**Visit note: load-carrying exoskeleton**

I spent a day with a supplier of rescue equipment who serves mountain rescue teams, forest fire crews and plant maintenance firms. Their people walk for hours under heavy packs, then work with raised arms. They want a passive full-body exoskeleton, with nothing to charge, that leads the pack's weight into the ground past the wearer's back and legs. They show and fit it in their own rooms, so it comes with a rolling display stand.

What they need:

- **Load:** 34 kg on the back, and 3 kg at each arm support with the upper arm anywhere from 45° to 150° off hanging.
- **Walking:** the leg on the ground takes the load alone, and the other swings freely. In a squat both legs share it. Support is needed up to 70° of knee bend, and a knee may sink by 20° at most before it holds.
- **Freedom:** knees bend 105°, hips 90° forward.
- **Fit:** wearers of 1.65 to 1.85 m, in boots up to 115 mm wide. Leg length is set by hand, in gloves.
- **Getting out:** no tools and no helper. The legs also come off without tools, to go in a van.
- **Mass:** 9 kg worn, 22 kg with the stand.
- **Surroundings:** rain, mud and ash.
- **Stand:** base within 500 mm square. With the empty frame on it, it must pass a door 800 mm wide and 2,000 mm high, and must not tip at 10°.

They expect to take 150 a year. This is a premium product: function and weight come before price.

Our works can machine, cut, form, weld and print in metal and plastics. Outside suppliers cast, forge, extrude, mould, sew, wind springs, heat-treat and coat.

**Design reasoning**

**What one leg must stand**

I allow 12 kg for the frame itself. With 34 kg on the back and 3 kg at each arm, one foot carries 52 kg × 9.81 = 510 N. I let a hard step double that to 1,020 N. From hip to ankle a leg measures about 0.49 of a person's height, so I need roughly 810 to 905 mm.

**Struts that follow the leg**

A telescopic strut from hip to foot needs no knee joint. But with a 480 mm thigh, a 430 mm shank and 105° of bend, the wearer's knee is 359 mm from the line between hip and ankle. The strut would stand free in the brush, with nothing to strap it to. I use a jointed leg outside the wearer's own.

Each half is a 28 × 9 mm bar in a slotted sleeve, both of 7075 aluminium; steel would weigh 2.8 times as much. The thigh runs from 420 to 480 mm and the shank from 370 to 430 mm, in steps of 10. A knurled M10 screw puts its 6 mm point into a hole, and its shoulder clamps the bar.

Sideways, the leg is a column pinned 1,031 mm apart at its longest. As a bare bar all the way it buckles at π² × 71,700 × 1,701 / 1,031² = 1,130 N; sleeves and joints make it stiffer. The knee's tang lies 34 mm inside the load line, so its countersunk screw row sees 510 × 34 / 186 mm³ = 93 MPa. Sway raises that by 1 / (1 − 510/1,130), to about 170 MPa, against a yield of about 500. A hard step relies on the sleeves' stiffness: with an estimated buckling load of 1,890 N it gives 400 MPa, still to be tested.

**A knee that holds only under weight**

At 20° of bend the load passes 79 mm from the knee, so a hard step asks 80 N m. At 80° the lever is 291 mm, and each of two legs bears 255 × 0.291 = 74 N m. A friction brake with two faces at 25 mm radius would need 80 / (0.025 × 0.3 × 2) = 5.3 kN of clamping, which a footstep can't supply through a thin cable. A ratchet needs only to be dropped in.

Its cam has catches at 5°, 20°, 35°, 50°, 65° and 80°. With the bolt in, the knee can straighten but can't bend past the next catch. The bolt's nose is 3 mm wide and 4.8 mm thick, and bears at 27.3 mm radius. 80 N m puts 2.9 kN on it: 205 MPa of shear and 490 MPa on the flank, in 42CrMo4 hardened to 45 HRC, which yields near 1,300 MPa. The nose and the loaded sides of the catches are square. A taper would take up play, but the load would then push the bolt out.

Weight works the lock. The leg floats 3.5 mm on an upright pin under the hip, against a spring of 75 to 107 N, which is less than half the pack's 334 N. When the float closes, a Bowden cable slackens and the bolt drops in. When the foot lifts, the float draws the bolt 3.5 mm, 1 mm clear of the cam. The same pin lets the leg twist by 20° each way.

**One cartridge for hip and knee**

Both joints share a housing, cover, shaft, bolt and two sealed 6903 bearings; the cams and the winding of the springs differ. A lug in a track gives -3° to 120° at the knee and -18° to 105° at the hip. The hip's cam has one gap, at 0°, for standing and for hanging on the stand. A lever on each cover holds the bolt out, for free walking at the hip and for kneeling at the knee.

A spiral strip of 2 × 10 mm gives about 52 N mm a degree. Wound by 60° at the hip, it helps the leg forward with 3.1 N m. At the knee it straightens the leg.

**Arms that carry themselves**

3 kg at 166 mm asks 4.9 N m with the arm level. A gas spring pushes on a crank of 14 mm throw: about 460 N × 14.7 mm = 6.8 N m. At 45° it gives 4.5 N m against 3.5, and at 150° 3.1 against 2.4; the rest lifts the support itself. A coil spring as soft, at 4 N/mm, would have to be squeezed by 100 mm before fitting, in a channel that holds a unit 106 mm long.

The crank stands still in the shoulder link, and the arm turns on two 6001 bearings, 8 mm apart. The nearer one sees 512 × 21.25 / 8 = 1.4 kN at dead centre, of a static 2.4. With the arm down, an index plunger parks the spring.

**From the pack to the hips**

Two hooks of 8 mm 5052 sheet, bent at 20 mm radius, carry the pack. In a hard step with all of it at their tips, each sees 334 N × 157 mm / 576 mm³ = 91 MPa of about 190. Of 5 mm sheet they would see 233 MPa and bend, unless the pack's weight lay about halfway along, and crews won't measure that. The thicker sheet costs about 0.2 kg. The load goes on through wings and hip arms to a 12 mm ball lock pin at each hip, and drawing that pin frees the leg. The back plate is 3 mm phenolic laminate, half as dense as aluminium; cross bars and two channel rails stiffen it.

On one leg the load hangs 210 mm beside the hip: 510 × 0.21 = 107 N m. A 6 mm dowel stops the swing at 3° inward. If the leg took all of this, the hip's bearings, 18 mm apart, would see 107 / 0.018 = 5.9 kN, over twice their static rating. The wearer's pelvis must take more than half, through the belt.

The ankle's roll axis lies 72 mm outboard of the sole's middle. With an 80 kg wearer, that shifts the ground's push about 28 mm outward, still under the sole.

**Making 150 a year**

No casting tool pays at this number for so many different links. They are milled from 7075, with inner corners that small cutters reach, or laser-cut as flat plates; holes in edges are made in jigs. Pins, shafts and screws are turned. Heel bands and strap carriers are printed in PA12. The cuff shells come to 300 a year of each of three shapes. I mould them in PA6 with 1° of draft, and those tools will take years to repay. Bearings, bushes, gas springs, buckles and castors are bought.

**Cable, assembly and service**

The only line that drives anything is the brake-type cable. It bows out beside the thigh between two bent guide pipes, with slack for length and twist, and barrels adjust it.

Cartridges, feet and twist blocks are built as units. Each knee takes its sleeves and bars, then the foot, the twist block and the hip. The back is screwed up flat, hung on the stand, and takes legs and arms there. The cable goes in once its leg hangs. For repair, a leg comes off at its ball lock pin.

**The stand**

The handle bar drops into a jaw behind a 3.2 mm lip, and a hand screw holds it down. The gas springs hold the arms up; spread sideways they would span over 1 m. The steel base, 410 × 400 × 8 mm, is 10.3 kg of ballast.

**Check against the brief**

- **34 kg on one leg:** missed. Standing upright, the leg holds by calculation, and a hard step is to be tested, but sideways the frame alone falls short. This is the worst weak spot, to be tested on a wearer. Everything from the hip arm down must be sized for the whole 107 N m and a hard step's double, and how that moment gets past the free ankle must be worked out. So must the fatigue life of the knee's tang, which sees its 170 MPa at every step, and more at the holes' edges; it must be thickened to suit.
- **Free swing leg:** to be tested. The bolt comes out only once the knee is eased off its catch, below an estimated 4 N m. Worked from the sole, it also stays in while the toes push off, so a release as the heel lifts must be worked out, and the test must show whether the knee bends in time.
- **Knee support to 70°:** missed. The catches reach 80° with both legs sharing, and lie 15° apart, against 20° allowed. But until the bolt drops in, the wearer's own leg must hold the knee: at 70°, closing the float takes 107 N along the thigh, so 127 N × 0.26 m = 33 N m, and the knee's spring gives only 4.4. So the wearer's weight on the sole, not the float, must slacken the cable, and a hand release at the belt must draw both bolts on the way down, since standing would lock the knees at 5°. How the sole's push gets past the ankle to the cable must be worked out, and both have to be tested in mud. All the load on one leg at 80° would ask 148 N m, and the nose's root would probably yield. A hard step at 20° also puts 2.9 × 25.2 / 18 = 4.1 kN on the knee's nearer bearing, over its static rating of about 2.6; the shared squat at 80° puts 3.8 there. Nose, catches and knee bearings must be made stronger for all three cases.
- **Arms, 3 kg from 45° to 150°:** not shown in frost. The sums leave 1.0 N m at 45° and 0.7 at 150° for the support's own weight, but at −10 °C the gas has lost about a tenth of its force. The support must be weighed and the spring's charge set for the cold. Below about 35° they give too little.
- **Joint range:** met, with 120° at the knee against 105°, and 105° at the hip against 90°.
- **Wearers:** met for leg length, 790 to 910 mm, set by hand. Whether gloved fingers can turn the 20 mm knobs against their nylon patch is to be tested; if not, the knobs must grow. On the tallest, the knee axis sits about 25 mm low, so the shank must reach 455 mm. The back has one length, though hip to shoulder differs by about 58 mm between these wearers; how it adjusts must be worked out.
- **Boots of 115 mm:** met, with nearly 117 mm between the fastener heads.
- **Getting out, legs off:** no tools needed, so the legs' part is met. Five buckles, twelve bands and four ratchet straps are slow, and getting out alone is to be tested.
- **Mass:** missed. About 12 kg worn against 9, and 25 kg with the stand against 22. Stronger legs add to both, so I must ask the buyer what mass the crews would still accept.
- **Rain, mud and ash:** to be tested. Bearings are sealed, and the tang covers the housing's open side. Cams, bolts and spiral springs are only blackened, and need a better coat against rust.
- **Stand:** base met, about 440 mm over swung castors against 500. Door met, at about 710 × 1,730 mm against 800 × 2,000. Tipping is estimated at 14° against 10° and to be tested.
- **Price:** not costed.

Two more points stay open. The pack's backward pull, 334 N × 0.24 m = 80 N m, goes into the harness, with about 190 N at the shoulders; how the frame can take it instead must be worked out. And with the thigh at 480 mm, the shank must be set to 390 or less before the frame is hung up, until the pole is made 40 mm longer.

**Not yet fit to walk under a pack**

The model that follows still has the float-worked knee lock, the weaker legs and the weaker knee joints. Each of these holds up release.

design.py (build123d, millimetres) builds the pieces and their assembly, and ends with product, the parts list, where each made piece names the folder of its shop programs. Part 1 of 3:

FILE: design.py
"""Passive full-body load-carrying exoskeleton on its display stand.

It faces -y; the wearer's left side is +x. Limbs are laid out on the left and reflected to the right.
"""
import math
from collections import defaultdict
from contextlib import contextmanager

from build123d import *


# ---- Axes
ANKLE_Z, SHANK, THIGH = 195, 380, 480
KNEE_Z = ANKLE_Z + SHANK
HIP_Z = KNEE_Z + THIGH
KNEE_X, HIP_X = 165, 191  # origins of the joint cartridges
SWING_RISE, ROLL_DROP = 76, 45  # side swing above the hip, ankle roll below the ankle
TWIST_X, HIP_BLOCK_Z, FLOAT = 205, 966, 3.5  # under load the leg slides up its twist pin by the float
TWIST_Z = HIP_BLOCK_Z - 1 - FLOAT
S1_X, S1_Z, LINK_1, LINK_1_DROP, LINK_2, LINK_2_RISE = 168, 1453, 60, 22, 62, 32
SPREAD, LIFT = 30, 173  # as it hangs: outer link swung forward, arm raised
S1_RANGE, S2_RANGE, LIFT_RANGE = (-20, 75), (0, 90), (LIFT - 180, LIFT)
S1_WIDE = -45  # with its bracket set out for broad shoulders, the inner link clears the plate's edge and swings so far forward
SWING_RANGE, HIP_RANGE, TWIST_RANGE, KNEE_RANGE = (-3, 30), (-18, 105), (-20, 20), (-3, 120)  # on one leg, the inward stop bears before the pelvis has dropped
PITCH_RANGE, ROLL_RANGE = (-40, 40), (-20, 20)
THIGH_RANGE, SHANK_RANGE, HOLE_PITCH = (420, 480), (370, 430), 10
PACK_KG, ARM_KG = 34, 3  # rated loads: on the two hooks, and in each arm cuff

# ---- Standard parts: ISO metric threads, ISO 273 clearance holes, screw heads (across, high, key)
PITCH = {3: 0.5, 4: 0.7, 5: 0.8, 6: 1, 8: 1.25, 10: 1.5, 12: 1.5}
CLEAR = {3: 3.4, 4: 4.5, 5: 5.5, 6: 6.6, 8: 9, 10: 11}
CAP = {3: (5.5, 3, 2.5), 5: (8.5, 5, 4), 6: (10, 6, 5), 8: (13, 8, 6), 10: (16, 10, 8)}
BUTTON = {3: (5.7, 1.65, 2), 4: (7.6, 2.2, 2.5), 5: (9.5, 2.75, 3)}
SUNK = {4: (8.96, 2.48, 2.5), 5: (11.2, 3.1, 3), 6: (13.44, 3.72, 4)}
BEARINGS = {6903: (17, 30, 7, 21.2), 6001: (12, 28, 8, 17.1)}  # bore, outside, width, over the inner ring
BUSHES = {8: (5.5, 15), 10: (7, 18), 12: (9, 20)}  # length and flange; wall and flange are 1 thick
WAVES = {10: (10.2, 16, 0.2, 0.8), 6001: (23, 27.6, 0.3, 1.4)}  # wave spring washers by pin or bearing: bore, outside, sheet, working height
LEVER_WASHER, LEVER_GAP = (6.4, 12, 0.5), 0.7  # DIN 137 B M6, of 0.5 sheet, drawn flat
CLIPS = {8: (6, 12, 0.7), 10: (8, 16, 1)}  # DIN 6799 by pin: groove, outside, thickness
BUCKLES = {38: (43.5, 8.5, 63, 41, 4, 4, 1.5, 7.5), 25: (31, 8, 49, 31, 3.5, 3.2, 1.4, 6)}  # width, height, length, socket, slot, bar, wall, mouth
CORD_D, WIRE_D, SHEATH_D, BALL_D = 1.8, 1.2, 3, 3  # lanyards; the Bowden cable's wire, sheath and crimped ball stops
PIPE, PIPE_D, PIPE_NOSE, BARREL_D = [3, 1, (50, 25), 25, 12], 4, 3, 7  # a cable's guide pipe: nose, bend, tail and adjusting barrel
CASTOR_D, CASTOR_W, CASTOR_TREAD, CASTOR_H, CASTOR_TRAIL = 50, 48, 16.5, 60, 19
PLAY, PIN_PLAY, LEAD = 0.1, 0.05, 0.4  # a side on sliding faces; off a pin's diameter; lead-in chamfers
SEAT_TIGHT, JOURNAL_TIGHT = 0.02, 0.01  # bearing seats N7, journals k5
DOWEL_OVER, DOWEL_TIGHT = 0.01, 0.02  # dowels are m6; their holes are reamed under size
RIVET_HOLE = 4.1
STOP_D = 4  # hardened stop dowels to ISO 8734

# ---- Stand
BASE_W, BASE_D, BASE_T, BASE_R, BASE_Y, CASTOR_INSET = 410, 400, 8, 25, 80, 36
SKIRT_T, SKIRT_H, CASTOR_BOSS_D, CASTOR_BOSS_H = 3, 10, 20, 11  # the base's underside
BASE_Z = CASTOR_H + CASTOR_BOSS_H
BASE_TOP = BASE_Z + BASE_T
POLE_D, POLE_WALL, POLE_Y, POLE_TOP = 28, 1.5, 240, 1544
POLE_FOOT_D, POLE_FOOT_T, POLE_FOOT_H, CAP_D, CAP_H, CAP_SOCKET = 50, 4, 34, 40, 76, 54
CAP_BORE = POLE_D + 0.6  # room for the tube's tolerance and its powder coat
POLE_L = POLE_TOP - BASE_TOP - POLE_FOOT_T
HANGER_W, HANGER_H, GRIP_D, GRIP_L, CLAMP_L, CLAMP_THREAD = 26, 36, 17, 71, 33, 27
JAW_LIP = 3.2  # the handle bar drops in behind it

# ---- Back frame
PLATE_Y, PLATE_T, FRAME_T = 140, 3, 8
FRAME_Y = PLATE_Y + PLATE_T
REAR_Y = FRAME_Y + FRAME_T
PLATE_EDGE = [(50, 1490, 70), (82, 1517, 20), (150, 1524, 60), (196, 1520, 26), (196, 1420, 40), (152, 1380, 30), (146, 1215, 40), (160, 1185, 20), (160, 1066, 40)]
SLIT_X, SLIT_W = 36, 9
PELVIS_Z, PELVIS_H, CROSS_L, SHOULDER_BAR_H = 1158, 52, 296, 34
RAIL, RAIL_WALL, RAIL_X, RAIL_END = 16, 2, 62, 20
RAIL_SCREWS = (PELVIS_Z - 14, PELVIS_Z + 14, S1_Z - 9, S1_Z + 9, S1_Z + 29)
RAIL_L = RAIL_SCREWS[-1] - RAIL_SCREWS[0] + RAIL_END
PLATE_SCREWS = {PELVIS_Z: (30, 82), S1_Z: (30, 100)}
WING_T, WING_HOLES, WING_ROWS = 10, (100, 124), (PELVIS_Z - 14, PELVIS_Z + 14)
WIDTH_HOLES = (100, 112, 124, 136)  # the wings move out by one step for wider hips
HOOK_W, HOOK_TIP, HOOK_T, HOOK_R, HOOK_DROP, HOOK_REACH, HOOK_LIP = 54, 34, 8, 20, 68, 160, 20
HANDLE_D, HANDLE_L, HANDLE_KEY, HANDLE_FLATS, HANDLE_Z, STRUT_HEAD = 14, 100, 4, 10, 1583, 12
HANDLE_Y = FRAME_Y + FRAME_T / 2
HANGER_LOW = POLE_TOP - CAP_SOCKET + CAP_H - HANDLE_Z
JAW_ROOF = HANDLE_FLATS / 2 + JAW_LIP + 2 * PLAY
STRUT_SCREWS = ((84, 1505), (100, 1505))

# ---- Shoulder
FORK_T, FORK_LUG, TONGUE_H, TONGUE_R, LINK_T, LINK_H = 15, 6, 14, 11, 10, 24
FORK_GAP = TONGUE_H + 2 + 2 * PLAY
FORK_H = FORK_GAP + 2 * FORK_LUG
FORK_STOP, FORK_ROOT, S1_Y = 9.8, 13, REAR_Y + FORK_T / 2
BRACKET_HOLES = (-30, -46, -62, -78)  # the bracket moves out by one or two steps for broader shoulders
BRACKET_SCREWS = BRACKET_HOLES[:2]
LINK_HEAD, LIFT_STOP, LIFT_STOP_D, LIFT_DOWEL, CRANK_FLATS, CRANK_STUB = 22.5, 18, 5, 45, 9, 11.4
ARM_HEAD, ARM_W, ARM_L, ARM_FACE, ARM_BACK, ARM_GAP, ARM_COVER_T = 24.5, 32, 166, 14, 37, 0.5, 2
ARM_SCREWS, ARM_SCREW_X, ARM_SLOTS = (40, 116, 152), 13.1, range(50, 105, 9)
THROW, CRANK_R, ROD_L, ROD_T, ROD_PIN, PARK = 14, 19.5, 44, 5, 6, 15  # the crank is at dead centre at 15 degrees of lift
CRANK_Z, CRANK_T, CHANNEL, CHANNEL_END, PUSHER_NOSE = 19, 5, 18.5, 160, 24
ROD_Z = ARM_BACK - CHANNEL / 2
CRANK_ANGLE = math.radians(LIFT - PARK)
CRANK_PIN = (-THROW * math.sin(CRANK_ANGLE), THROW * math.cos(CRANK_ANGLE))
PUSHER_Y = CRANK_PIN[1] + math.sqrt(ROD_L**2 - CRANK_PIN[0] ** 2)
GAS_TUBE, GAS_ROD, GAS_BODY, GAS_L, GAS_STROKE, GAS_STUD = 18, 8, 72, 106, 30, (6, 5)  # 400 N, and 512 N at dead centre: 6.8 N m with the arm level
LATCH_Y, LATCH_D, LATCH_THREAD, LATCH_PIN, LATCH_TRAVEL, LATCH_BOSS = 77, 12, 10, 6, 5, 19  # the index plunger that parks the gas spring

# ---- Hip and knee cartridge: z runs outboard, y along the neck
JOINT_R, NECK_W, NECK_Y, LUG_Y = 35, 28, 52, -35.5
TANG_Z, TANG_FACE, TANG_W, TANG_L, CAM_T, CAM_R, CAM_SCREWS = -3, 5, 30, 84, 5, 28, 20
TANG_T = TANG_FACE - TANG_Z
CASE_Z, RECESS_Z, BEARING_Z, FLOOR_Z, COVER_BEARING_Z, COVER_Z, COVER_T = 5.5, 10.5, 11.5, 18.5, 29.5, 35, 3
POCKET_R, BOSS_R, WINDOW_AF, SHAFT_FLATS, COLLAR_R = 31, 18.5, 22, (14, 13), 12
NECK_SCREWS = [(-8.5, 44), (8.5, 44)]
TANG_SCREWS = [(x, y) for x in (-9.5, 9.5) for y in (-60, -77)]
LUG_W, LUG_R, TRACK_R = 8, 32.4, 33
BOLT_W, BOLT_L, BOLT_Y, BOLT_Z, NIPPLE = 8, 22.7, 25.5, (CASE_Z + RECESS_Z) / 2, 19.4
BOLT_TRAVEL = round(NECK_Y - BOLT_Y - BOLT_L, 1)
NOSE_W, NOSE_L, NOSE_R, RAMP, RAMP_FOOT = 3, 3.2, 1.1, 35, 0.9  # nose and catches have square flanks, so the load can't push the bolt out; it is drawn once the joint is unloaded
CATCHES = range(5, 81, 15)  # the knee's ratchet holds at these angles, and lets the leg straighten
BOLT_GROOVE, GROOVE_DEEP, SPRING_POCKET = (8.7, 16.8), 2.2, 10
BOLT_SPRING = dict(wire=0.6, outer=4.5, active_coils=11, free_length=17.3, fitted_length=BOLT_TRAVEL + SPRING_POCKET)  # 7 to 14 N
PAWL_SPRING = BOLT_SPRING | dict(fitted_length=round(BOLT_SPRING["fitted_length"] - FLOAT, 1))  # the same, behind the knee's drawn bolt
SPINDLE_Y, SPINDLE_D, STEM_D, ECCENTRIC, ECCENTRIC_D = 42, 8, 6, 2, 3.5
LEVER_L, LEVER_W, LEVER_T, LEVER_HUB, LEVER_PIN, PEG_AT, PEG_D = 30, 10, 6, 13, 2.5, 22, 9
LEVER_Z = COVER_Z + COVER_T + LEVER_GAP
LEVER_ON = -math.degrees(math.asin((PEG_AT**2 + SPINDLE_Y**2 - (JOINT_R + PEG_D / 2) ** 2) / (2 * PEG_AT * SPINDLE_Y)))  # its peg lies on the cover's edge
LEVER_SWING = round(180 - 2 * LEVER_ON, 1)  # over the top and past dead centre, onto the other edge
STRIP_T, STRIP_W, SHAFT_SLOT, SLOT_FLOOR, RIM_SLOT, RIM_SLOT_END = 2, 10, 2.2, 8.8, 4.2, 37
SPIRAL = [3, (-90, 3), (-90, 13), 2, *[(-180, 16.9 + 1.75 * k) for k in range(6)], 4.5, (-90, 22.5), (90, 3), 4.9]
SPIRAL_START = ((STRIP_T - SHAFT_SLOT) / 2, -SLOT_FLOOR - 0.2, -90)
KNEE_PRELOAD, HIP_PRELOAD = 15, 60  # the hip's spring helps to swing the leg forward, is slack at 60 degrees of flexion, and beyond that helps to rise
WINDING_SLOT = (3, 2.5)

# ---- Leg links
BAR_W, BAR_T, THIGH_BAR_Z, SHANK_BAR_Z = 28, 9, 6.5, 11  # the bars' inner faces, from the knee's
SLEEVE_Y, SLEEVE_L, SLEEVE_W, SLEEVE_T, SLEEVE_BACK_T, TONGUE_L = 98, 150, 40, 12, 2, 28
TONGUE_T = BAR_T + PLAY  # it lies hard against the sleeve's web
INDEX_D, INDEX_PIN, INDEX_THREAD, INDEX_KNOB, INDEX_KNOB_H = 10, 6, 10, 20, 20  # the length screws: M10, with a point that enters the bar
SLEEVE_DEPTH = BAR_T + 2 * PLAY
SLEEVE_BOSS = SLEEVE_DEPTH + INDEX_THREAD
INDEX_Y, LADDER, BAR_DOWEL = 137, range(50, 111, 12), 9
SLEEVE_SCREWS, SHELL_SCREWS = [[(x, y) for x in (-17, 17) for y in rows] for rows in ((32, 92, 140), (44, 128))]
TONGUE_SCREWS = [(x, y) for x in (-7, 7) for y in (7, 21)]
BAR_HOME = TONGUE_L + 2  # where a bar ends in its sleeve at the shortest setting
THIGH_BAR_IN, SHANK_BAR_IN = BAR_HOME + THIGH - THIGH_RANGE[0], BAR_HOME + SHANK - SHANK_RANGE[0]
THIGH_BAR_L = TWIST_Z - KNEE_Z - SLEEVE_Y - THIGH_BAR_IN
SHANK_BAR_L = SHANK - SLEEVE_Y - SHANK_BAR_IN
KNUCKLE_Z, KNUCKLE_R, SWING_STOP, SWING_STOP_D, HIP_LUG, HIP_ARM_H, HIP_ARM_W = 19, 17.5, 16, 6, 10, 28, 24
SWING_WASHER, SWING_SQUEEZE = (20, 25, 1.5), 0.25  # rubber, round each bush's flange: 2 N m of friction steadies the empty leg and keeps grit out
SWING_X, SWING_Z, HIP_GAP = HIP_X + KNUCKLE_Z, HIP_Z + SWING_RISE, NECK_W + 2 * (SWING_WASHER[2] - SWING_SQUEEZE)
QUICK_PIN, QUICK_GRIP, QUICK_TIP = 12, 60, 11  # the ball lock pin by which a leg comes off
HIP_PIN_D, HIP_PIN_L, HIP_PIN_GROOVE, HIP_PIN_HEAD, HIP_PIN_STEM, EYE_D, EYE_AT = 12, 60, 50, (17, 2), (11, 16), 7, 9
FLOAT_SPRING = dict(wire=1.8, outer=16, active_coils=4, free_length=27, fitted_length=19)  # 75 to 107 N: more than the leg weighs, less than half the pack
STIRRUP_T, STIRRUP_GAP, STIRRUP_FLOOR, STIRRUP_SCREW = 15, 21, 6, 14.25
STIRRUP_H = 1 + HIP_PIN_HEAD[1] + FLOAT_SPRING["fitted_length"] + STIRRUP_FLOOR
HIP_ARM_SCREWS = [(x, z) for x in (-16, 6) for z in (-8, 8)]
TWIST_H, TWIST_W, TWIST_STOP, HIP_BLOCK_T, HIP_BLOCK_W, HIP_BLOCK_H = 28, 36, 13, 18, 34, 38
TWIST_SCREWS = [(y, z) for y in (-7, 7) for z in (7, 21)]  # z: down from the top of block and bar
TWIST_BAR = KNEE_X + THIGH_BAR_Z + BAR_T - TWIST_X
CLEAT_W, CLEAT_T, CLEAT_SCREW, CLEAT_Z = 14, 2.5, 55, 14
KNEE_TOP, KNEE_WINDOW, NOTCH_W, NOTCH_DEEP = 41, (65, 92), 6.2, 24
KNEE_PIPE_Y = KNEE_WINDOW[0] + 0.4 - PIPE[0]
LANYARD_HOLE, KNEE_LANYARD, TWIST_LANYARD = 3, (10, 36), (12, 13)

# ---- Ankle and foot
ANKLE_T, ANKLE_R, ANKLE_W, ANKLE_STOP, ANKLE_STOP_D, ANKLE_TAIL, ROLL_PAD_T, ROLL_LUG = 15, 19, 20, 13.5, 6, 9, 5, 8
ROLL_GAP = ANKLE_W + 2 + 2 * PLAY
FOOT_OUT = KNEE_X + SHANK_BAR_Z + BAR_T + 1
ROLL_X, ROLL_Z = FOOT_OUT + ANKLE_T / 2, ANKLE_Z - ROLL_DROP
FOOT_W, FOOT_T, FOOT_R, FOOT_Z, SOLE_T, HEEL_Y, TOE_Y, FLANGE_H = 128, 3, 4, 99, 4, 70, -150, 35  # a sole of 115 lies between the rivets' heads
FOOT_X = FOOT_OUT - FOOT_W / 2
FOOT_SCREWS = [(-18, 20), (18, 20)]  # y, and height over the plate's underside
HEEL_RIVETS, STRAP_RIVET = [(39, 19), (52, 26)], 17
FOOT_STRAPS = {"Toe": (-105, 24), "Instep": (-52, 52)}  # y, and the ladder strap's rise
STRAP_T, TOE_W, TOE_SLOPE, RATCHET_BASE = 2.5, 22, 16, 4

# ---- Cuffs: each band is (place along the link, width, thickness, slant across the limb, the shell's wrap to each side)
CUFFS = {
    "Arm": {"Lower arm band": (112, 58, 5, 0, 62), "Upper arm band": (218, 84, 5, 28, 62)},
    "Thigh": {"Thigh strap": (16, 32, 3, 38, 46), "Thigh band": (110, 66, 5, 0, 62)},
    "Shank": {"Calf band": (20, 36, 5, 0, 46), "Shank strap": (152, 40, 3, 36, 62)},
}
CUFF_R = {"Arm": 69, "Thigh": 77, "Shank": 62}
BAND_SPARE = {"Thigh strap": 72, "Thigh band": 184, "Calf band": 150}  # degrees rolled inside; let out, they close on thighs of 620 and calves of 460
SHELL_T, SHELL_WRAP, SHELL_MARGIN, SHELL_DRAFT, SHELL_SEAT, SHELL_BOSS, SHELL_SINK, SHELL_GAP = 2.5, 62, 4, 1, 2, 10, 6.5, 0.5

# ---- Harness: paths are lengths and (turn, radius) along the middle of the cloth
WEB_T, FACE_T, BELT_T, PAD_T = 1.5, 2, 10, 8  # the thicknesses of belt and straps are face and lining together
FOLD_R, PAD_R = 2.3, 10
BELT_HALF = [118, (-100, 62), 70, (-45, 130), 42]
BELT_EDGES = [(1066, 1165), (1066, 1165), (1020, 1160), (990, 1115), (978, 1040), (970, 1020)]
BELT_STRAP_Z, CINCH_Z = 988, 1014
HARNESS = [28, (175, 36), 12, (-12, 150), 70, (17, 200), 205]
HARNESS_START = (PLATE_Y - PAD_T / 2, 1455, 90)
HARNESS_EDGES = [(82, 150), (82, 150), (81, 151), (81, 151), (80, 150), (77, 148), (72, 145), (60, 136)]
RIB_W, RIB_H, RIB_Z, SIDE_PAD = 160, 26, (1181, 1419, 1446, 1473), (32, 200)
STERNUM_X, STERNUM_Z, STERNUM_L, LIFTER_X, LIFTER_Z, LINING_SHORT = 104, 1270, 75, 123, 1489, 34
LOWER_X, RELEASE_Z, LOWER_RISE = 98, 1086, 60  # each shoulder strap ends in a buckle, which lets it out and throws it off
TAILS = {"sewn": 16, "belt": 90, "cinch": 50, "sternum": 60, "lower": 190, "pack": 110}  # what is left over behind a buckle's bar
PACK_FOLD = 134  # the pack straps go round a load of 1250 in girth, and are folded away behind the rails
STRAP_PLATE, RIVET_PITCH, TIE_R = (30, 16, 1.5), 16, 6
ANCHORS = {"belt": (90, 1101, 90), "shoulder": (116, 1475, 0), "lifter": (LIFTER_X, 1505, 90), "lower": (LOWER_X, 1204, 90),
           "lower pack": (0, 1230, 0), "upper pack": (0, 1415, 0)}  # x, z and turn of the riveted plate that clamps each strap

LOW, HIGH = (Align.CENTER, Align.CENTER, Align.MIN), (Align.CENTER, Align.CENTER, Align.MAX)
X, Y, Z = Vector(1, 0, 0), Vector(0, 1, 0), Vector(0, 0, 1)
HOLES = []  # every drilled hole, as the pieces are built; the programs take their cycles from it


# ======== Features that many pieces share
def polar(r, angle):
    return r * math.cos(math.radians(angle)), r * math.sin(math.radians(angle))


def outline(*corners):
    """A polygon; a corner's third number is its radius."""
    area = sum(a[0] * b[1] - a[1] * b[0] for a, b in zip(corners, corners[1:] + corners[:1]))
    face = Face(Wire.make_polygon([c[:2] for c in (corners if area > 0 else corners[::-1])]))
    for x, y, *radius in corners:
        if radius and radius[0]:
            face = face.fillet_2d(radius[0], [min(face.vertices(), key=lambda v: math.hypot(v.X - x, v.Y - y))])
    return face


def both(*half):
    """Corners of the +x half, and their mirror images."""
    return [*half, *[(-c[0], *c[1:]) for c in half[::-1]]]


def blend(sketch, radius, *near):
    """Rounds the sketch's corners nearest to these points."""
    fillet([min(sketch.vertices(), key=lambda v: math.hypot(v.X - x, v.Y - y)) for x, y in near], radius)


def stop_slot(r, start, end, d=STOP_D):
    """The room that a stop dowel sweeps between two angles."""
    with BuildSketch() as slot:
        SlotArc(Edge.make_three_point_arc(*[polar(r, a) for a in (start, (start + end) / 2, end)]), d + PLAY)
    return slot.sketch


def turned(*profile):
    """A solid of revolution about z, from (radius, z) corners."""
    return Solid.revolve(Plane.XZ * outline(*profile), 360, Axis.Z)


def holes(kind, d, places, along, depth, blind=False, sink=0):
    """kind: drill, ream or tap. A blind hole ends in the drill's point; sink is a countersink's diameter."""
    core = d - PITCH[d] if kind == "tap" else d
    drilled = depth + (2.5 * PITCH[d] if blind and kind == "tap" else 0)
    sink = sink or (d + 2 * LEAD if kind == "ream" else 0)
    profile = [(0, 0), *([(sink / 2, 0), (d / 2, (sink - d) / 2)] if sink else [(d / 2, 0)]), (d / 2, depth)]
    if drilled > depth:
        profile += [(core / 2, depth), (core / 2, drilled)]
    tool = turned(*profile, (0, drilled + blind * 0.3 * core))
    for at in places:
        add(Plane(at, z_dir=along) * tool, mode=Mode.SUBTRACT)
        HOLES.append(dict(kind=kind, d=d, core=core, at=Vector(at), along=along, depth=depth, drilled=drilled, blind=blind, sink=sink))


def seat(number, z, along):
    """An N7 seat for ball bearings, from the face at z[0] to its shoulder at z[1]."""
    r, depth = (BEARINGS[number][1] - SEAT_TIGHT) / 2, abs(z[1] - z[0])
    add(Plane((0, 0, z[0]), z_dir=along) * turned((0, 0), (r + LEAD, 0), (r, LEAD), (r, depth), (0, depth)), mode=Mode.SUBTRACT)
    HOLES.append(dict(kind="bore", d=2 * r, core=2 * r, at=Vector(0, 0, z[0]), along=along, depth=depth, drilled=depth, blind=True, sink=2 * (r + LEAD)))


def on(z, points):
    return [(x, y, z) for x, y in points]


def walk(path, start):
    """Place and heading at each node of a path of lengths and (turn, radius)."""
    nodes = [start]
    for step in path:
        x, y, heading = nodes[-1]
        turn, radius = step if isinstance(step, tuple) else (0, 0)
        dx, dy = polar(2 * radius * math.sin(math.radians(abs(turn) / 2)) if turn else step, heading + turn / 2)
        nodes.append((x + dx, y + dy, heading + turn))
    return nodes


def beside(node, left, ahead=0):
    x, y, heading = node
    return x + polar(left, heading + 90)[0] + polar(ahead, heading)[0], y + polar(left, heading + 90)[1] + polar(ahead, heading)[1], heading


def strip(path, start, t, edges):
    """A strip t thick that follows a path in XY; edges: its width, or its two edges' z at each node."""
    edges = edges if isinstance(edges, list) else [(-edges / 2, edges / 2)] * (len(path) + 1)

    def section(node, low, high):
        (ax, ay, _), (bx, by, _) = beside(node, t / 2), beside(node, -t / 2)
        return Wire.make_polygon([(ax, ay, low), (bx, by, low), (bx, by, high), (ax, ay, high)])

    lengths = []
    for step, node, a, b in zip(path, walk(path, start), edges, edges[1:]):
        if not isinstance(step, tuple):
            lengths.append(Solid.make_loft([section(node, *a), section(walk([step], node)[1], *b)], ruled=True))
        elif a == b:
            centre = beside(node, math.copysign(step[1], step[0]))
            lengths.append(Solid.revolve(Face(section(node, *a)), abs(step[0]), Axis((*centre[:2], 0), (0, 0, step[0]))))
        else:
            nodes = walk([(step[0] / 8, step[1])] * 8, node)
            lengths.append(Solid.make_loft([section(n, *[p + (q - p) * k / 8 for p, q in zip(a, b)]) for k, n in enumerate(nodes)]))
    return lengths[0].fuse(*lengths[1:], tol=1e-4).clean()


def mirrored(part, plane=Plane.YZ):
    with BuildPart() as other:
        add(mirror(part, plane, mode=Mode.PRIVATE))
    return other.part


# ======== Stand
def castor_places():
    return [(x * (BASE_W / 2 - CASTOR_INSET), y * (BASE_D / 2 - CASTOR_INSET)) for x in (1, -1) for y in (-1, 1)]


def make_stand_base():
    with BuildPart() as base:
        with BuildSketch():
            RectangleRounded(BASE_W, BASE_D, BASE_R)
        extrude(amount=BASE_T)
        holes("drill", CLEAR[10], [(0, POLE_Y - BASE_Y, BASE_T)], -Z, BASE_T)
    return base.part


def skirt_path():
    corner, side = (90, BASE_R - SKIRT_T / 2), BASE_D / 2 - BASE_R - 0.5
    return [side, corner, BASE_W - 2 * BASE_R, corner, side], ((BASE_W - SKIRT_T) / 2, 0.5, 90), SKIRT_T, SKIRT_H


def make_base_skirt():
    """Half of the rim under the base."""
    with BuildPart() as skirt:
        add(strip(*skirt_path()))
    return skirt.part


def castor_boss_profile():
    r = CASTOR_BOSS_D / 2
    return [(r - 0.5, 0), (r, 0.5), (r, CASTOR_BOSS_H)]


def make_castor_boss():
    with BuildPart() as boss:
        add(turned((0, 0), *castor_boss_profile(), (0, CASTOR_BOSS_H)))
        holes("tap", 8, [(0, 0, 0)], Z, CASTOR_BOSS_H)
    return boss.part


def make_pole():
    with BuildPart() as pole:
        with BuildSketch():
            Circle(POLE_D / 2)
            Circle(POLE_D / 2 - POLE_WALL, mode=Mode.SUBTRACT)
        extrude(amount=POLE_L)
    return pole.part


def pole_foot_profile():
    r = POLE_D / 2 - POLE_WALL - 0.2  # centres the tube, which is MIG-welded round the flange
    return [(POLE_FOOT_D / 2, 0), (POLE_FOOT_D / 2, POLE_FOOT_T - 1), (POLE_FOOT_D / 2 - 1, POLE_FOOT_T), (r, POLE_FOOT_T), (r, POLE_FOOT_H - 1), (r - 1, POLE_FOOT_H)]


def make_pole_foot():
    with BuildPart() as foot:
        add(turned((0, 0), *pole_foot_profile(), (0, POLE_FOOT_H)))
        holes("tap", 10, [(0, 0, 0)], Z, 23, blind=True)
    return foot.part


def pole_cap_profile():
    return [(CAP_D / 2 - 1, 0), (CAP_D / 2, 1), (CAP_D / 2, CAP_H - 2), (CAP_D / 2 - 2, CAP_H)]


def make_pole_cap():
    with BuildPart() as cap:
        add(turned((0, 0), *pole_cap_profile(), (0, CAP_H)))
        Cylinder(CAP_BORE / 2, CAP_SOCKET, align=LOW, mode=Mode.SUBTRACT)
        holes("tap", 8, [(0, 0, CAP_H)], -Z, CAP_H - CAP_SOCKET)
        holes("tap", 6, [(0, CAP_D / 2, z) for z in (12, 42)], -Y, 7)
    return cap.part


def make_hanger():
    """The jaw takes the handle bar by its flats, which keep the frame upright, and its lip keeps it in; x runs back from the bar."""
    reach, low, floor, back = POLE_Y - HANDLE_Y, HANGER_LOW, -HANDLE_FLATS / 2, HANDLE_D / 2 + 0.3
    with BuildPart() as hanger:
        with BuildSketch():
            add(outline((-14, low, 4), (reach + 16, low, 2), (reach + 16, low + 22, 4), (45, low + 22, 20), (20, low + HANGER_H, 10), (-14, low + HANGER_H, 4)))
            add(outline((-20, floor + JAW_LIP), (-8, floor + JAW_LIP), (-8, floor, 3.05), (back, floor, 3.05), (back, JAW_ROOF, 3.05), (-20, JAW_ROOF)), mode=Mode.SUBTRACT)
        extrude(amount=HANGER_W / 2, both=True)
        holes("tap", 8, [(0, low + HANGER_H, 0)], -Y, low + HANGER_H - JAW_ROOF + 1)
        holes("drill", CLEAR[8], [(reach, low + 22, 0)], -Y, 22)
    return hanger.part


def clamp_screw_profile():
    r, top = GRIP_D / 2, CLAMP_L + GRIP_L
    return [(3, 0), (4, 1), (4, CLAMP_L - 3), (r - 1, CLAMP_L), (r, CLAMP_L + 1), (r, top - 2), (r - 2, top)]


def make_clamp_screw():
    with BuildPart() as screw:
        add(turned((0, 0), *clamp_screw_profile(), (0, CLAMP_L + GRIP_L)))
    return screw.part


# ======== Back frame: flat pieces are drawn as seen from the front, x across and y up
def make_back_plate():
    with BuildPart() as plate:
        with BuildSketch():
            add(outline(*both(*PLATE_EDGE)))
            for side in (1, -1):
                for z, length, lean in ((1358, 50, 5), (1262, 36, 0)):
                    with Locations((side * (SLIT_X - lean / 3), z)):
                        SlotOverall(length, SLIT_W, rotation=90 + side * lean, mode=Mode.SUBTRACT)
                with Locations((side * 172, 1481)):
                    RectangleRounded(18, 20, 4, mode=Mode.SUBTRACT)
            with Locations((0, 1355), (0, 1325), (0, 1295)):
                RectangleRounded(40, 18, 5, mode=Mode.SUBTRACT)
        extrude(amount=PLATE_T)
        holes("drill", 7, on(PLATE_T, both(*[(SLIT_X, z) for z in (1321, 1307, 1293)])), -Z, PLATE_T)
        holes("drill", RIVET_HOLE, on(PLATE_T, sorted({place for strap in ANCHORS for place in both(*rivet_places(strap))})), -Z, PLATE_T)
        holes("drill", CLEAR[4], on(PLATE_T, plate_screws()), -Z, PLATE_T, sink=SUNK[4][0])
    return plate.part


def rivet_places(strap):
    x, z, turn = ANCHORS[strap]
    return [(round(x + dx, 1), round(z + dz, 1)) for way in (-1, 1) for dx, dz in [polar(way * RIVET_PITCH / 2, turn)]]


def make_strap_plate():
    """Clamps a strap across its width, so that the cloth doesn't hang on the rivets."""
    length, width, t = STRAP_PLATE
    with BuildPart() as plate:
        with BuildSketch():
            RectangleRounded(length, width, 4)
        extrude(amount=t)
        holes("drill", RIVET_HOLE, on(t, both((RIVET_PITCH / 2, 0))), -Z, t)
    return plate.part


def plate_screws():
    return both(*[(x, z) for z, xs in PLATE_SCREWS.items() for x in xs], *STRUT_SCREWS)


def cross_bar(z, height, windows, taps):
    with BuildPart() as bar:
        with BuildSketch():
            RectangleRounded(CROSS_L, height, 8)
            for x, w, h in windows:
                with Locations(*{(x, 0), (-x, 0)}):
                    RectangleRounded(w, h, min(w, h) / 2 - 1, mode=Mode.SUBTRACT)
        extrude(amount=FRAME_T)
        holes("tap", 4, on(FRAME_T, both(*[(x, 0) for x in PLATE_SCREWS[z]])), -Z, FRAME_T)
        holes("tap", 5, on(FRAME_T, both(*[(RAIL_X, h - z) for h in RAIL_SCREWS if abs(h - z) < height / 2])), -Z, FRAME_T)
        holes("tap", taps[0], on(FRAME_T, both(*taps[1])), -Z, FRAME_T)
    return bar.part


def make_pelvic_bar():
    return cross_bar(PELVIS_Z, PELVIS_H, [(0, 42, 32), (46, 15, 32), (117, 44, 10)], (6, [(x, z - PELVIS_Z) for x in WIDTH_HOLES for z in WING_ROWS]))


def make_shoulder_bar():
    return cross_bar(S1_Z, SHOULDER_BAR_H, [(0, 42, 17), (46, 14, 17), (81, 20, 17)], (5, [(S1_X + x, 0) for x in BRACKET_SCREWS]))


def make_spine_rail():
    with BuildPart() as rail:
        with BuildSketch():
            add(outline(*both((RAIL / 2, 0), (RAIL / 2, RAIL), (RAIL / 2 - RAIL_WALL, RAIL), (RAIL / 2 - RAIL_WALL, RAIL_WALL))))
        extrude(amount=RAIL_L)
        holes("drill", CLEAR[5], [(0, 0, z - RAIL_SCREWS[0] + RAIL_END / 2) for z in RAIL_SCREWS], Y, RAIL_WALL)
    return rail.part


def make_pelvic_wing():
    low, high, end = PELVIS_Z - PELVIS_H / 2, PELVIS_Z + PELVIS_H / 2, SWING_X + 16
    with BuildPart() as wing:
        with BuildSketch():
            add(outline((88, low, 6), (150, low, 30), (184, SWING_Z - 17, 10), (end, SWING_Z - 17, 5), (end, SWING_Z + 19, 8), (160, high + 4, 20), (88, high, 6)))
            add(outline((138, low + 13, 5), (156, low + 13, 10), (182, SWING_Z + 3, 4), (182, SWING_Z + 27, 5), (156, high - 9, 10), (138, high - 10, 5)), mode=Mode.SUBTRACT)
        extrude(amount=WING_T / 2, both=True)
        holes("drill", CLEAR[6], on(WING_T / 2, [(x, z) for x in WING_HOLES for z in WING_ROWS] + [(SWING_X + x, SWING_Z + z) for x, z in HIP_ARM_SCREWS]), -Z, WING_T)
    return wing.part


def hook_path():
    bend = (90, HOOK_R + HOOK_T / 2)
    return [HOOK_DROP, bend, HOOK_REACH - 2 * bend[1], bend, HOOK_LIP], (HOOK_T / 2, 10, -90), HOOK_T, [(-w / 2, w / 2) for w in [HOOK_W] * 3 + [HOOK_TIP] * 3]


def hook_screws():
    return [(0, z - WING_ROWS[1], x - sum(WING_HOLES) / 2) for x in WING_HOLES for z in WING_ROWS]


def make_load_hook():
    """The pack stands on two of these, and is strapped to the rails; x runs back from the wing."""
    with BuildPart() as hook:
        add(strip(*hook_path()))
        holes("drill", CLEAR[6], hook_screws(), X, HOOK_T)
    return hook.part


def make_handle_strut():
    x, z, foot = HANDLE_L / 2, HANDLE_Z, RAIL_SCREWS[-1]
    with BuildPart() as strut:
        with BuildSketch():
            add(outline((x, z - 14, 2), (x + 15, z - 17, 4), (79, 1535, 20), (75, foot + 10, 5), (54, foot + 10, 3), (54, foot - 10, 3), (92, foot - 10, 10), (109, 1497, 10), (109, 1522, 8),
                        (x + 28, z - 8, 6), (x + STRUT_HEAD, z - 8, 3), (x + STRUT_HEAD, z + 12, 2), (x, z + 12, 2)))
        extrude(amount=FRAME_T / 2, both=True)
        holes("tap", 4, on(FRAME_T / 2, STRUT_SCREWS), -Z, FRAME_T)
        holes("tap", 5, [(RAIL_X, foot, FRAME_T / 2)], -Z, FRAME_T)
        holes("drill", CLEAR[5], [(x, z, 0)], X, STRUT_HEAD)
    return strut.part


def handle_profile():
    r, start, end = HANDLE_D / 2, -HANDLE_KEY, HANDLE_L + HANDLE_KEY
    return [(r - 0.5, start), (r, start + 0.5), (r, end - 0.5), (r - 0.5, end)]


def make_handle_bar():
    """Its slotted ends straddle the struts, so that it can't turn."""
    start, end = -HANDLE_KEY, HANDLE_L + HANDLE_KEY
    with BuildPart() as bar:
        add(turned((0, start), *handle_profile(), (0, end)))
        holes("tap", 5, [(0, 0, start)], Z, 12 + HANDLE_KEY, blind=True)
        holes("tap", 5, [(0, 0, end)], -Z, 12 + HANDLE_KEY, blind=True)
        with Locations((0, 0, start), (0, 0, end)):
            Box(FRAME_T + 3 * PLAY, HANDLE_D, 2 * HANDLE_KEY, mode=Mode.SUBTRACT)
        with Locations(*[(0, way * HANDLE_FLATS, HANDLE_L / 2) for way in (1, -1)]):
            Box(HANDLE_D, HANDLE_FLATS, HANGER_W + 1, mode=Mode.SUBTRACT)
    return bar.part


def make_hip_arm():
    """From the wing forward to the fork of the side swing; x is outboard, y back, the origin on the pin."""
    w, gap, end, inner, grip = HIP_ARM_W / 2, HIP_GAP / 2, REAR_Y, -KNUCKLE_R - 12, QUICK_GRIP - 0.5
    with BuildPart() as arm:
        with BuildSketch():
            add(outline((w, -gap - HIP_LUG, 3), (w, -gap, 1.5), (inner + 9, -gap, 3.2), (inner + 9, gap, 3.2), (w, gap, 1.5), (w, end), (-22, end), (-22, end - 20, 10), (-w, end - 42, 20),
                        (-w, gap + 36, 20), (inner, gap + 14, 10), (inner, -gap - HIP_LUG, 8)))
            with Locations((0, grip - gap - HIP_LUG)):  # the pin's balls lock behind this wall
                RectangleRounded(14, 35, 3.2, align=(Align.CENTER, Align.MIN), mode=Mode.SUBTRACT)
            with Locations((0, 92)):
                SlotOverall(35, 14, rotation=90, mode=Mode.SUBTRACT)
            with Locations((-3, 123)):
                SlotOverall(18, 16, rotation=90, mode=Mode.SUBTRACT)
        extrude(amount=HIP_ARM_H / 2, both=True)
        holes("ream", QUICK_PIN + 0.05, [(0, -gap - HIP_LUG, 0)], Y, grip + 1)
        holes("ream", SWING_STOP_D - DOWEL_TIGHT, [(-SWING_STOP, -gap - HIP_LUG, 0)], Y, HIP_GAP + 2 * HIP_LUG + 1.5, blind=True)
        holes("tap", 6, [(x, end, z) for x, z in HIP_ARM_SCREWS], -Y, 12, blind=True)
    return arm.part


# ======== Shoulder: links are drawn with x outboard and y up
def throat(way):
    return outline((-way * 20, -FORK_GAP / 2), (way * (FORK_ROOT + 1), -FORK_GAP / 2, 2.1), (way * (FORK_ROOT + 1), FORK_GAP / 2, 2.1), (-way * 20, FORK_GAP / 2))


def lug_corners(way):
    """What is cut off a fork's end to round its lugs."""
    with BuildSketch() as corners:
        with Locations((-way * FORK_T / 2, 0)):
            Rectangle(FORK_T, FORK_T + 2)
        Circle(FORK_T / 2, mode=Mode.SUBTRACT)
    return Plane.XZ * corners.sketch


def fork_holes(way):
    holes("ream", 8, [(0, FORK_H / 2, 0)], -Y, FORK_H)
    holes("ream", STOP_D - DOWEL_TIGHT, [(way * FORK_STOP, FORK_H / 2, 0)], -Y, FORK_H + 1)


def make_shoulder_bracket():
    h, r, end = FORK_H / 2, FORK_T / 2, BRACKET_HOLES[-1] - 8
    with BuildPart() as bracket:
        with BuildSketch():
            add(outline((r, -h), (r, h), (-22, h, 10), (-34, 8, 10), (end, 8, 6), (end, -8, 6), (-34, -8, 10), (-22, -h, 10)))
            add(throat(-1), mode=Mode.SUBTRACT)
        extrude(amount=r, both=True)
        extrude(lug_corners(-1), amount=FORK_H, both=True, mode=Mode.SUBTRACT)
        fork_holes(-1)
        holes("drill", CLEAR[5], [(x, 0, r) for x in BRACKET_HOLES], -Z, FORK_T)
    return bracket.part


def make_left_inner_link():
    h, w, t, neck, end = TONGUE_H / 2, LINK_H / 2, LINK_T / 2, FORK_ROOT + 1, TONGUE_R + 1
    with BuildPart() as link:
        with BuildSketch():
            half = [(neck, h, 3), (-end, h), (-end, -h), (neck - 1, -h, 3.2), (neck + 4, -w - 5, 3)]
            add(outline(*half, *[(LINK_1 - x, -LINK_1_DROP - y, *r) for x, y, *r in half]))
            with Locations((LINK_1 / 2, -LINK_1_DROP / 2)):
                RectangleRounded(24, 11, 3.5, rotation=-23, mode=Mode.SUBTRACT)
        extrude(amount=end, both=True)
        with BuildSketch(Plane.XZ) as plan:  # its y is the link's z, toward the front
            add(outline((0, -t), (LINK_1, -t), (LINK_1, t), (0, t)))
            with Locations((0, 0), (LINK_1, 0)):
                Circle(TONGUE_R)
            blend(plan, 2.1, *[(x, y) for x in (10, LINK_1 - 10) for y in (-t, t)])
            add(stop_slot(FORK_STOP, 180 + S1_WIDE, 180 + S1_RANGE[1]), mode=Mode.SUBTRACT)
            with Locations((LINK_1, 0)):
                add(stop_slot(FORK_STOP, *S2_RANGE), mode=Mode.SUBTRACT)
        extrude(amount=LINK_1, both=True, mode=Mode.INTERSECT)
        holes("ream", 10, [(0, h, 0), (LINK_1, h - LINK_1_DROP, 0)], -Y, TONGUE_H)
    return link.part


def make_right_inner_link():
    return mirrored(make_left_inner_link())


def make_outer_link():
    h, r = FORK_H / 2, FORK_T / 2
    with BuildPart() as link:
        with BuildSketch() as side:
            add(outline((-r, -h), (12, -h, 6), (31, -27, 13), (LINK_2 + 9, LINK_2_RISE - 7), (LINK_2 - 9, LINK_2_RISE + 7), (27, 3, 5), (16, h, 4), (-r, h)))
            with Locations((LINK_2, LINK_2_RISE)):
                Circle(LINK_HEAD)
            blend(side, 4, (LINK_2, LINK_2_RISE - LINK_HEAD), (LINK_2 - LINK_HEAD, LINK_2_RISE))
            with Locations((LINK_2, LINK_2_RISE)):
                add(stop_slot(LIFT_STOP, *[a - LIFT_DOWEL for a in LIFT_RANGE], LIFT_STOP_D), mode=Mode.SUBTRACT)
                RectangleRounded(CRANK_FLATS + 0.05, CRANK_FLATS + 0.05, 1.55, rotation=PARK, mode=Mode.SUBTRACT)
            add(throat(1), mode=Mode.SUBTRACT)
            add(outline((18, -11, 2.5), (29.5, -19, 6), (50, 8.5, 2.5), (42, 14.5, 2.5), (28, -5, 3), (20, 0, 2.5)), mode=Mode.SUBTRACT)
        extrude(amount=r, both=True)
        extrude(lug_corners(1), amount=FORK_H, both=True, mode=Mode.SUBTRACT)
        with Locations(*[(FORK_ROOT + 3 + 50, 0, way * (LINK_T / 2 + 5)) for way in (1, -1)]):
            Box(100, 120, 10, mode=Mode.SUBTRACT)
        fork_holes(1)
    return link.part


def arm_outline():
    """The arm is drawn with y toward the cuff and z away from the outer link."""
    with BuildSketch() as arm:
        Circle(ARM_HEAD)
        add(outline(*both((ARM_HEAD - 0.6, 5.3), (ARM_W / 2, 46, 40), (ARM_W / 2, ARM_L, 5))))
    return arm.sketch


def arm_screws(first=0):
    return both(*[(ARM_SCREW_X, y) for y in ARM_SCREWS[first:]])


def make_arm_housing():
    w, floor, width = CHANNEL / 2, ARM_BACK - CHANNEL, BEARINGS[6001][2]
    with BuildPart() as arm:
        extrude(Plane.XY.offset(ARM_FACE) * arm_outline(), amount=ARM_BACK - ARM_FACE, dir=Z)
        with BuildSketch(Plane.XY.offset(ARM_GAP)):
            Circle(LINK_HEAD)
        extrude(amount=ARM_FACE - ARM_GAP)
        with BuildSketch(Plane.XY.offset(floor)):
            add(outline(*both((ARM_HEAD - 4.1, 6.5), (w, 36, 10), (w, CHANNEL_END, 3.1))))
            Circle(ARM_HEAD - 3)
        extrude(amount=CHANNEL, mode=Mode.SUBTRACT)
        seat(6001, (floor, floor - 2 * width), -Z)
        Cylinder(WAVES[6001][0] / 2, ARM_BACK, align=LOW, mode=Mode.SUBTRACT)
        Cylinder(BEARINGS[6001][1] / 2, WAVES[6001][3], align=LOW, mode=Mode.SUBTRACT)  # the wave washer's room
        with BuildSketch(Plane.YZ):
            with Locations(*[(y, ROD_Z) for y in ARM_SLOTS]):
                SlotOverall(13, 5.5, rotation=90)
        extrude(amount=ARM_W, both=True, mode=Mode.SUBTRACT)
        holes("tap", GAS_STUD[0], [(0, ARM_L, ROD_Z)], -Y, ARM_L - CHANNEL_END)
        holes("tap", 3, on(ARM_BACK, arm_screws()), -Z, 7, blind=True)
        holes("tap", 3, on(ARM_FACE, arm_screws(1)), Z, 8, blind=True)
        holes("ream", LIFT_STOP_D - DOWEL_TIGHT, on(ARM_GAP, both(polar(LIFT_STOP, LIFT_DOWEL))), Z, 7, blind=True)
    return arm.part


def make_arm_cover():
    with BuildPart() as cover:
        extrude(arm_outline(), amount=ARM_COVER_T, dir=Z)
        with Locations((0, LATCH_Y, 0)):
            Cylinder(LATCH_BOSS / 2, LATCH_THREAD, align=LOW)
        holes("tap", LATCH_D, [(0, LATCH_Y, LATCH_THREAD)], -Z, LATCH_THREAD)
        holes("drill", CLEAR[3], on(ARM_COVER_T, arm_screws()), -Z, ARM_COVER_T)
    return cover.part


def crank_profile():
    stub, top, r = -LINK_T + 0.5, CRANK_Z + CRANK_T, (BEARINGS[6001][0] + JOURNAL_TIGHT) / 2
    return [(CRANK_STUB / 2 - 0.4, stub), (CRANK_STUB / 2, stub + 0.4), (CRANK_STUB / 2, 0), (r, 0.3), (r, CRANK_Z - 0.5), (r + 2, CRANK_Z - 0.5), (r + 2, CRANK_Z), (CRANK_R, CRANK_Z), (CRANK_R, top)]


def make_crank():
    """Stands still in the outer link; the 12 mm journal takes two 6001 bearings, which the gas spring loads to 1.4 of their 2.4 kN."""
    with BuildPart() as crank:
        add(turned((0, -LINK_T + 0.5), *crank_profile(), (0, CRANK_Z + CRANK_T)))
        with BuildSketch():
            Circle(CRANK_R)
            Rectangle(CRANK_FLATS, CRANK_FLATS, mode=Mode.SUBTRACT)
        extrude(amount=-LINK_T, mode=Mode.SUBTRACT)
        holes("tap", 5, [(0, 0, -LINK_T + 0.5)], Z, 12, blind=True)
        holes("ream", ROD_PIN - DOWEL_TIGHT, [(0, THROW, CRANK_Z + CRANK_T)], -Z, CRANK_T)
    return crank.part


def make_crank_rod():
    with BuildPart() as rod:
        with BuildSketch() as shape:
            add(outline(*both((4, 0), (4, ROD_L))))
            with Locations((0, 0), (0, ROD_L)):
                Circle(6.5)
            blend(shape, 6, *both((4, 5), (4, ROD_L - 5)))
        extrude(amount=ROD_T / 2, both=True)
        holes("ream", ROD_PIN + 0.05, on(ROD_T / 2, [(0, 0), (0, ROD_L)]), -Z, ROD_T)
    return rod.part


def make_spring_pusher():
    """Its nose is stepped down for the latch's pin, which then holds the gas spring back and leaves the arm free."""
    side = CHANNEL - 3 * PLAY
    step, root = side / 2 - LATCH_TRAVEL - 0.5, PUSHER_NOSE - 10
    with BuildPart() as pusher:
        with BuildSketch(Plane.YZ):
            add(outline((-7, -side / 2, 1), (PUSHER_NOSE, -side / 2, 1), (PUSHER_NOSE, step), (root, step, 3.1), (root, side / 2, 1), (-7, side / 2, 1)))
            with Locations((-4, 0)):
                RectangleRounded(26, ROD_T + 1.2, 3, mode=Mode.SUBTRACT)
        extrude(amount=side / 2, both=True)
        holes("ream", ROD_PIN - DOWEL_TIGHT, [(0, 0, side / 2)], -Z, side)
    return pusher.part


def coil(spring):
    with BuildPart() as tube:
        with BuildSketch():
            Circle(spring["outer"] / 2)
            Circle(spring["outer"] / 2 - spring["wire"], mode=Mode.SUBTRACT)
        extrude(amount=spring["fitted_length"])
    return tube.part

# ======== Hinge pins: the head bears on z = 0
def pin_profile(d, grip, head):
    """A groove for an E-clip follows the grip."""
    r, root, start, width = (d - PIN_PLAY) / 2, CLIPS[d][0] / 2, grip + PLAY, CLIPS[d][2] + 0.05
    end = start + width + 2
    return [(r - 0.5, -end), (r, 0.5 - end), (r, -start - width), (root, -start - width), (root, -start), (r, -start), (r, 0), (head / 2, 0), (head / 2, 1.5), (head / 2 - 0.5, 2)]


PINS = {"Shoulder pin": (8, FORK_H, 11), "Ankle pin": (10, WAVES[10][3] + ANKLE_T + 2 + BAR_T, 22), "Roll pin": (8, ROLL_GAP + 2 * ROLL_LUG, 11)}


def make_pin(name):
    profile = pin_profile(*PINS[name])
    with BuildPart() as pin:
        add(turned((0, profile[0][1]), *profile, (0, 2)))
    return pin.part


def hip_pin_profile():
    r, near, far, (head, thick), (stem, end) = (HIP_PIN_D - PIN_PLAY) / 2, 2.5 - HIP_PIN_GROOVE, -2.5 - HIP_PIN_GROOVE, HIP_PIN_HEAD, HIP_PIN_STEM
    return [(r - 0.5, -HIP_PIN_L), (r, 0.5 - HIP_PIN_L), (r, far), (r - 1, far), (r - 1, near), (r, near), (r, 0), (head / 2, 0), (head / 2, thick),
            (stem / 2, thick), (stem / 2, end - 0.5), (stem / 2 - 0.5, end)]


def make_hip_pin():
    """The leg turns and floats on it. Its stem guides the float spring; in its eye the cable's ball stop can rise while the knee's bolt rides over a tooth."""
    stem, end = HIP_PIN_STEM
    with BuildPart() as pin:
        add(turned((0, -HIP_PIN_L), *hip_pin_profile(), (0, end)))
        holes("drill", WIRE_D + 0.3, [(0, 0, end)], -Z, end - EYE_AT)
        holes("drill", EYE_D, [(0, stem / 2, EYE_AT)], -Y, stem)
    return pin.part


# ======== Hip and knee cartridge
def joint_outline():
    with BuildSketch() as joint:
        Circle(JOINT_R)
        add(outline(*both((NECK_W / 2, 0), (NECK_W / 2, NECK_Y, 1))))
        with Locations((0, LUG_Y)):
            Circle(6)
        blend(joint, 8, *both((NECK_W / 2, 32)))
        blend(joint, 6.2, *both((6, LUG_Y + 1)))
    return joint.sketch


def cover_screws():
    return [*NECK_SCREWS, (0, LUG_Y)]


def make_joint_housing():
    end = (0, 0, (KNEE_RANGE[1] - KNEE_RANGE[0]) / 2 - 90)  # the lug's flank meets the track's end there
    flank = lambda r: beside(end, LUG_W / 2, r)[:2]
    with BuildPart() as housing:
        extrude(Plane.XY.offset(CASE_Z) * joint_outline(), amount=COVER_Z - CASE_Z, dir=Z)
        add(turned((0, RECESS_Z + 3), (POCKET_R, RECESS_Z + 3), (POCKET_R, COVER_Z - LEAD), (POCKET_R + LEAD, COVER_Z), (0, COVER_Z)), mode=Mode.SUBTRACT)  # the spring's room
        with BuildSketch(Plane.XY.offset(FLOOR_Z - 0.5)):  # the slot for its outer hook
            with Locations((0, RIM_SLOT_END - 6)):
                SlotOverall(12, RIM_SLOT, rotation=90)
        extrude(amount=COVER_Z, mode=Mode.SUBTRACT)
        with Locations((0, 0, FLOOR_Z)):
            Cylinder(BOSS_R, FLOOR_Z - BEARING_Z, align=HIGH)
        seat(6903, (FLOOR_Z, BEARING_Z), -Z)
        Cylinder(13, COVER_Z, align=LOW, mode=Mode.SUBTRACT)
        with BuildSketch() as recess:  # the cam's room, its lug's track, and the guide of the lock bolt
            Circle(TRACK_R)
            add(outline(*both(flank(10), flank(60), (60, 60))), mode=Mode.SUBTRACT)
            blend(recess, 1.55, *both(flank(TRACK_R)))
            Circle(CAM_R + 0.5)
            blend(recess, 1.2, *both(flank(CAM_R)))
            add(outline(*both((BOLT_W / 2 + PLAY, 0), (BOLT_W / 2 + PLAY, NECK_Y + 1))))
        extrude(amount=RECESS_Z, mode=Mode.SUBTRACT)
        holes("ream", SPINDLE_D, [(0, SPINDLE_Y, COVER_Z)], -Z, COVER_Z - RECESS_Z)
        holes("tap", 4, on(COVER_Z, cover_screws()), -Z, 8.5, blind=True)
        holes("tap", 5, on(CASE_Z, NECK_SCREWS), Z, 11.5, blind=True)
    return housing.part


def make_joint_cover():
    top = COVER_Z + COVER_T
    with BuildPart() as cover:
        extrude(Plane.XY.offset(COVER_Z) * joint_outline(), amount=COVER_T, dir=Z)
        with Locations((0, 0, COVER_Z)):
            Cylinder(BOSS_R, COVER_Z - COVER_BEARING_Z, align=HIGH)
        with BuildSketch(Plane.XY.offset(COVER_Z)):  # the spigot that centres it
            Circle(POCKET_R - 0.03)
            Circle(POCKET_R - 2, mode=Mode.SUBTRACT)
        extrude(amount=-2)
        chamfer(cover.faces().sort_by(Axis.Z)[-1].edges(), 0.8)
        seat(6903, (COVER_BEARING_Z, COVER_BEARING_Z + BEARINGS[6903][2]), Z)
        with BuildSketch():
            window = RegularPolygon(WINDOW_AF / 2, 6, major_radius=False)
            fillet(window.vertices(), 3.2)
        extrude(amount=top, mode=Mode.SUBTRACT)
        holes("drill", CLEAR[4], on(top, cover_screws()), -Z, COVER_T, sink=SUNK[4][0])
        holes("ream", STEM_D, [(0, SPINDLE_Y, top)], -Z, COVER_T)
    return cover.part


def shaft_profile():
    r, low, top = (BEARINGS[6903][0] + JOURNAL_TIGHT) / 2, TANG_FACE + 0.3, COVER_BEARING_Z + BEARINGS[6903][2] - 0.3
    return [(r - 0.5, low), (r, low + 0.5), (r, FLOOR_Z), (r + 1.7, FLOOR_Z), (r + 1.7, FLOOR_Z + 0.5), (COLLAR_R, FLOOR_Z + 0.5), (COLLAR_R, COVER_BEARING_Z - 0.5),
            (r + 1.7, COVER_BEARING_Z - 0.5), (r + 1.7, COVER_BEARING_Z), (r, COVER_BEARING_Z), (r, top - 0.5), (r - 0.5, top)]


def make_joint_shaft():
    """Two 6903 seats with the spring's slotted collar between them; the cam drives it by unequal flats, which fit two ways, half a turn apart. A key in its slotted end winds the spring."""
    profile = shaft_profile()
    low, top = profile[0][1], profile[-1][1]
    with BuildPart() as shaft:
        add(turned((0, low), *profile, (0, top)))
        with BuildSketch():
            Circle(COLLAR_R)
            Rectangle(*SHAFT_FLATS, mode=Mode.SUBTRACT)
        extrude(amount=TANG_FACE + CAM_T, mode=Mode.SUBTRACT)
        with BuildSketch(Plane.XY.offset(FLOOR_Z)):
            with Locations((0, -SLOT_FLOOR)):
                Rectangle(SHAFT_SLOT, COLLAR_R, align=(Align.CENTER, Align.MAX))
        extrude(amount=top, mode=Mode.SUBTRACT)
        with Locations((0, 0, top)):
            Box(2 * COLLAR_R, *WINDING_SLOT, align=HIGH, mode=Mode.SUBTRACT)
        holes("drill", 11, [(0, 0, top)], -Z, 15, blind=True)
        holes("tap", 6, [(0, 0, low)], Z, top - low - 15)
    return shaft.part


def cam_screws():
    return [polar(CAM_SCREWS, a) for a in range(45, 360, 90)]


def cam_gap(ramp=False, wider=0):
    """A gap for the bolt's nose. A ratchet's gap has a ramp on the side that meets the nose as the leg straightens, and may be wider by some degrees."""
    x, rise = NOSE_W / 2 + (PLAY / 2 if ramp else PLAY), 4
    if not ramp:
        return outline(*both((x, BOLT_Y, 1.05), (x, BOLT_Y + rise)))
    turn = lambda x, y: beside((0, 0, wider), y, x)[:2]
    corner = [(*beside((0, 0, 90 + wider / 2), 0, BOLT_Y / math.cos(math.radians(wider / 2)))[:2],)] * bool(wider)
    return outline((x, BOLT_Y + rise), (x, BOLT_Y, 1.05), *corner, (*turn(-RAMP_FOOT, BOLT_Y), 1.05), turn(-RAMP_FOOT - rise / math.tan(math.radians(RAMP)), BOLT_Y + rise))


def cam(lug, gaps):
    """The gaps take the lock bolt; the lug, at that angle, runs in the housing's track."""
    with BuildPart() as disc:
        with BuildSketch() as shape:
            Circle(CAM_R)
            add(outline((0, -LUG_W / 2), (LUG_R, -LUG_W / 2, 1.2), (LUG_R, LUG_W / 2, 1.2), (0, LUG_W / 2)).rotate(Axis.Z, lug))
            blend(shape, 1.55, polar(CAM_R, lug - 8), polar(CAM_R, lug + 8))
            add(gaps, mode=Mode.SUBTRACT)
            RectangleRounded(*[flats + 0.05 for flats in SHAFT_FLATS], 1.55, mode=Mode.SUBTRACT)
        extrude(amount=CAM_T / 2, both=True)
        holes("drill", 11, on(CAM_T / 2, [polar(17, a) for a in (0, 180, 270)]), -Z, CAM_T)
        holes("tap", 4, on(CAM_T / 2, cam_screws()), -Z, CAM_T)
    return disc.part


def make_knee_cam():
    """A ratchet: with the bolt in, the knee can't bend past the next catch. The first gap reaches to the straight leg's stop."""
    gaps = [cam_gap(True, (a == CATCHES[0]) * (a - KNEE_RANGE[0] + 0.5)).rotate(Axis.Z, -a) for a in CATCHES]
    return cam(-90 - sum(KNEE_RANGE) / 2, gaps)


def make_hip_cam():
    return cam(-90 + sum(HIP_RANGE) / 2, [cam_gap()])


def make_tang():
    with BuildPart() as tang:
        with BuildSketch(Plane.XY.offset(TANG_Z)) as shape:
            Circle(JOINT_R)
            add(outline(*both((TANG_W / 2, -TANG_L, 4), (TANG_W / 2, 0))))
            blend(shape, 12, *both((TANG_W / 2, -31)))
        extrude(amount=TANG_T)
        holes("drill", CLEAR[6], [(0, 0, TANG_Z)], Z, TANG_T, sink=SUNK[6][0])
        holes("drill", CLEAR[4], on(TANG_Z, cam_screws() + TANG_SCREWS), Z, TANG_T, sink=SUNK[4][0])
    return tang.part


def make_spiral_spring():
    """Hooked in the shaft's slot and in the housing's rim."""
    with BuildPart() as spring:
        add(strip(SPIRAL, SPIRAL_START, STRIP_T, STRIP_W))
    return spring.part


def make_lock_bolt():
    """y runs from its tip. The spindle's eccentric lies in its groove; at the knee the cable's ball stop lies in its eye."""
    t = RECESS_Z - CASE_Z - 2 * PLAY
    with BuildPart() as bolt:
        with BuildSketch():
            add(outline(*both((NOSE_W / 2, 0, NOSE_R), (NOSE_W / 2, NOSE_L, 1.55), (BOLT_W / 2, NOSE_L + (BOLT_W - NOSE_W) / 2), (BOLT_W / 2, BOLT_L, 0.5))))
        extrude(amount=t / 2, both=True)
        with Locations((0, sum(BOLT_GROOVE) / 2, t / 2)):
            Box(BOLT_W, BOLT_GROOVE[1] - BOLT_GROOVE[0], GROOVE_DEEP, align=HIGH, mode=Mode.SUBTRACT)
        with Locations((0, BOLT_L, t / 2)):
            Box(WIRE_D + 0.4, 2 * (BOLT_L - NIPPLE), t / 2 + 0.8, align=HIGH, mode=Mode.SUBTRACT)
        holes("drill", BALL_D + PLAY, [(0, NIPPLE, t / 2)], -Z, t)
    return bolt.part
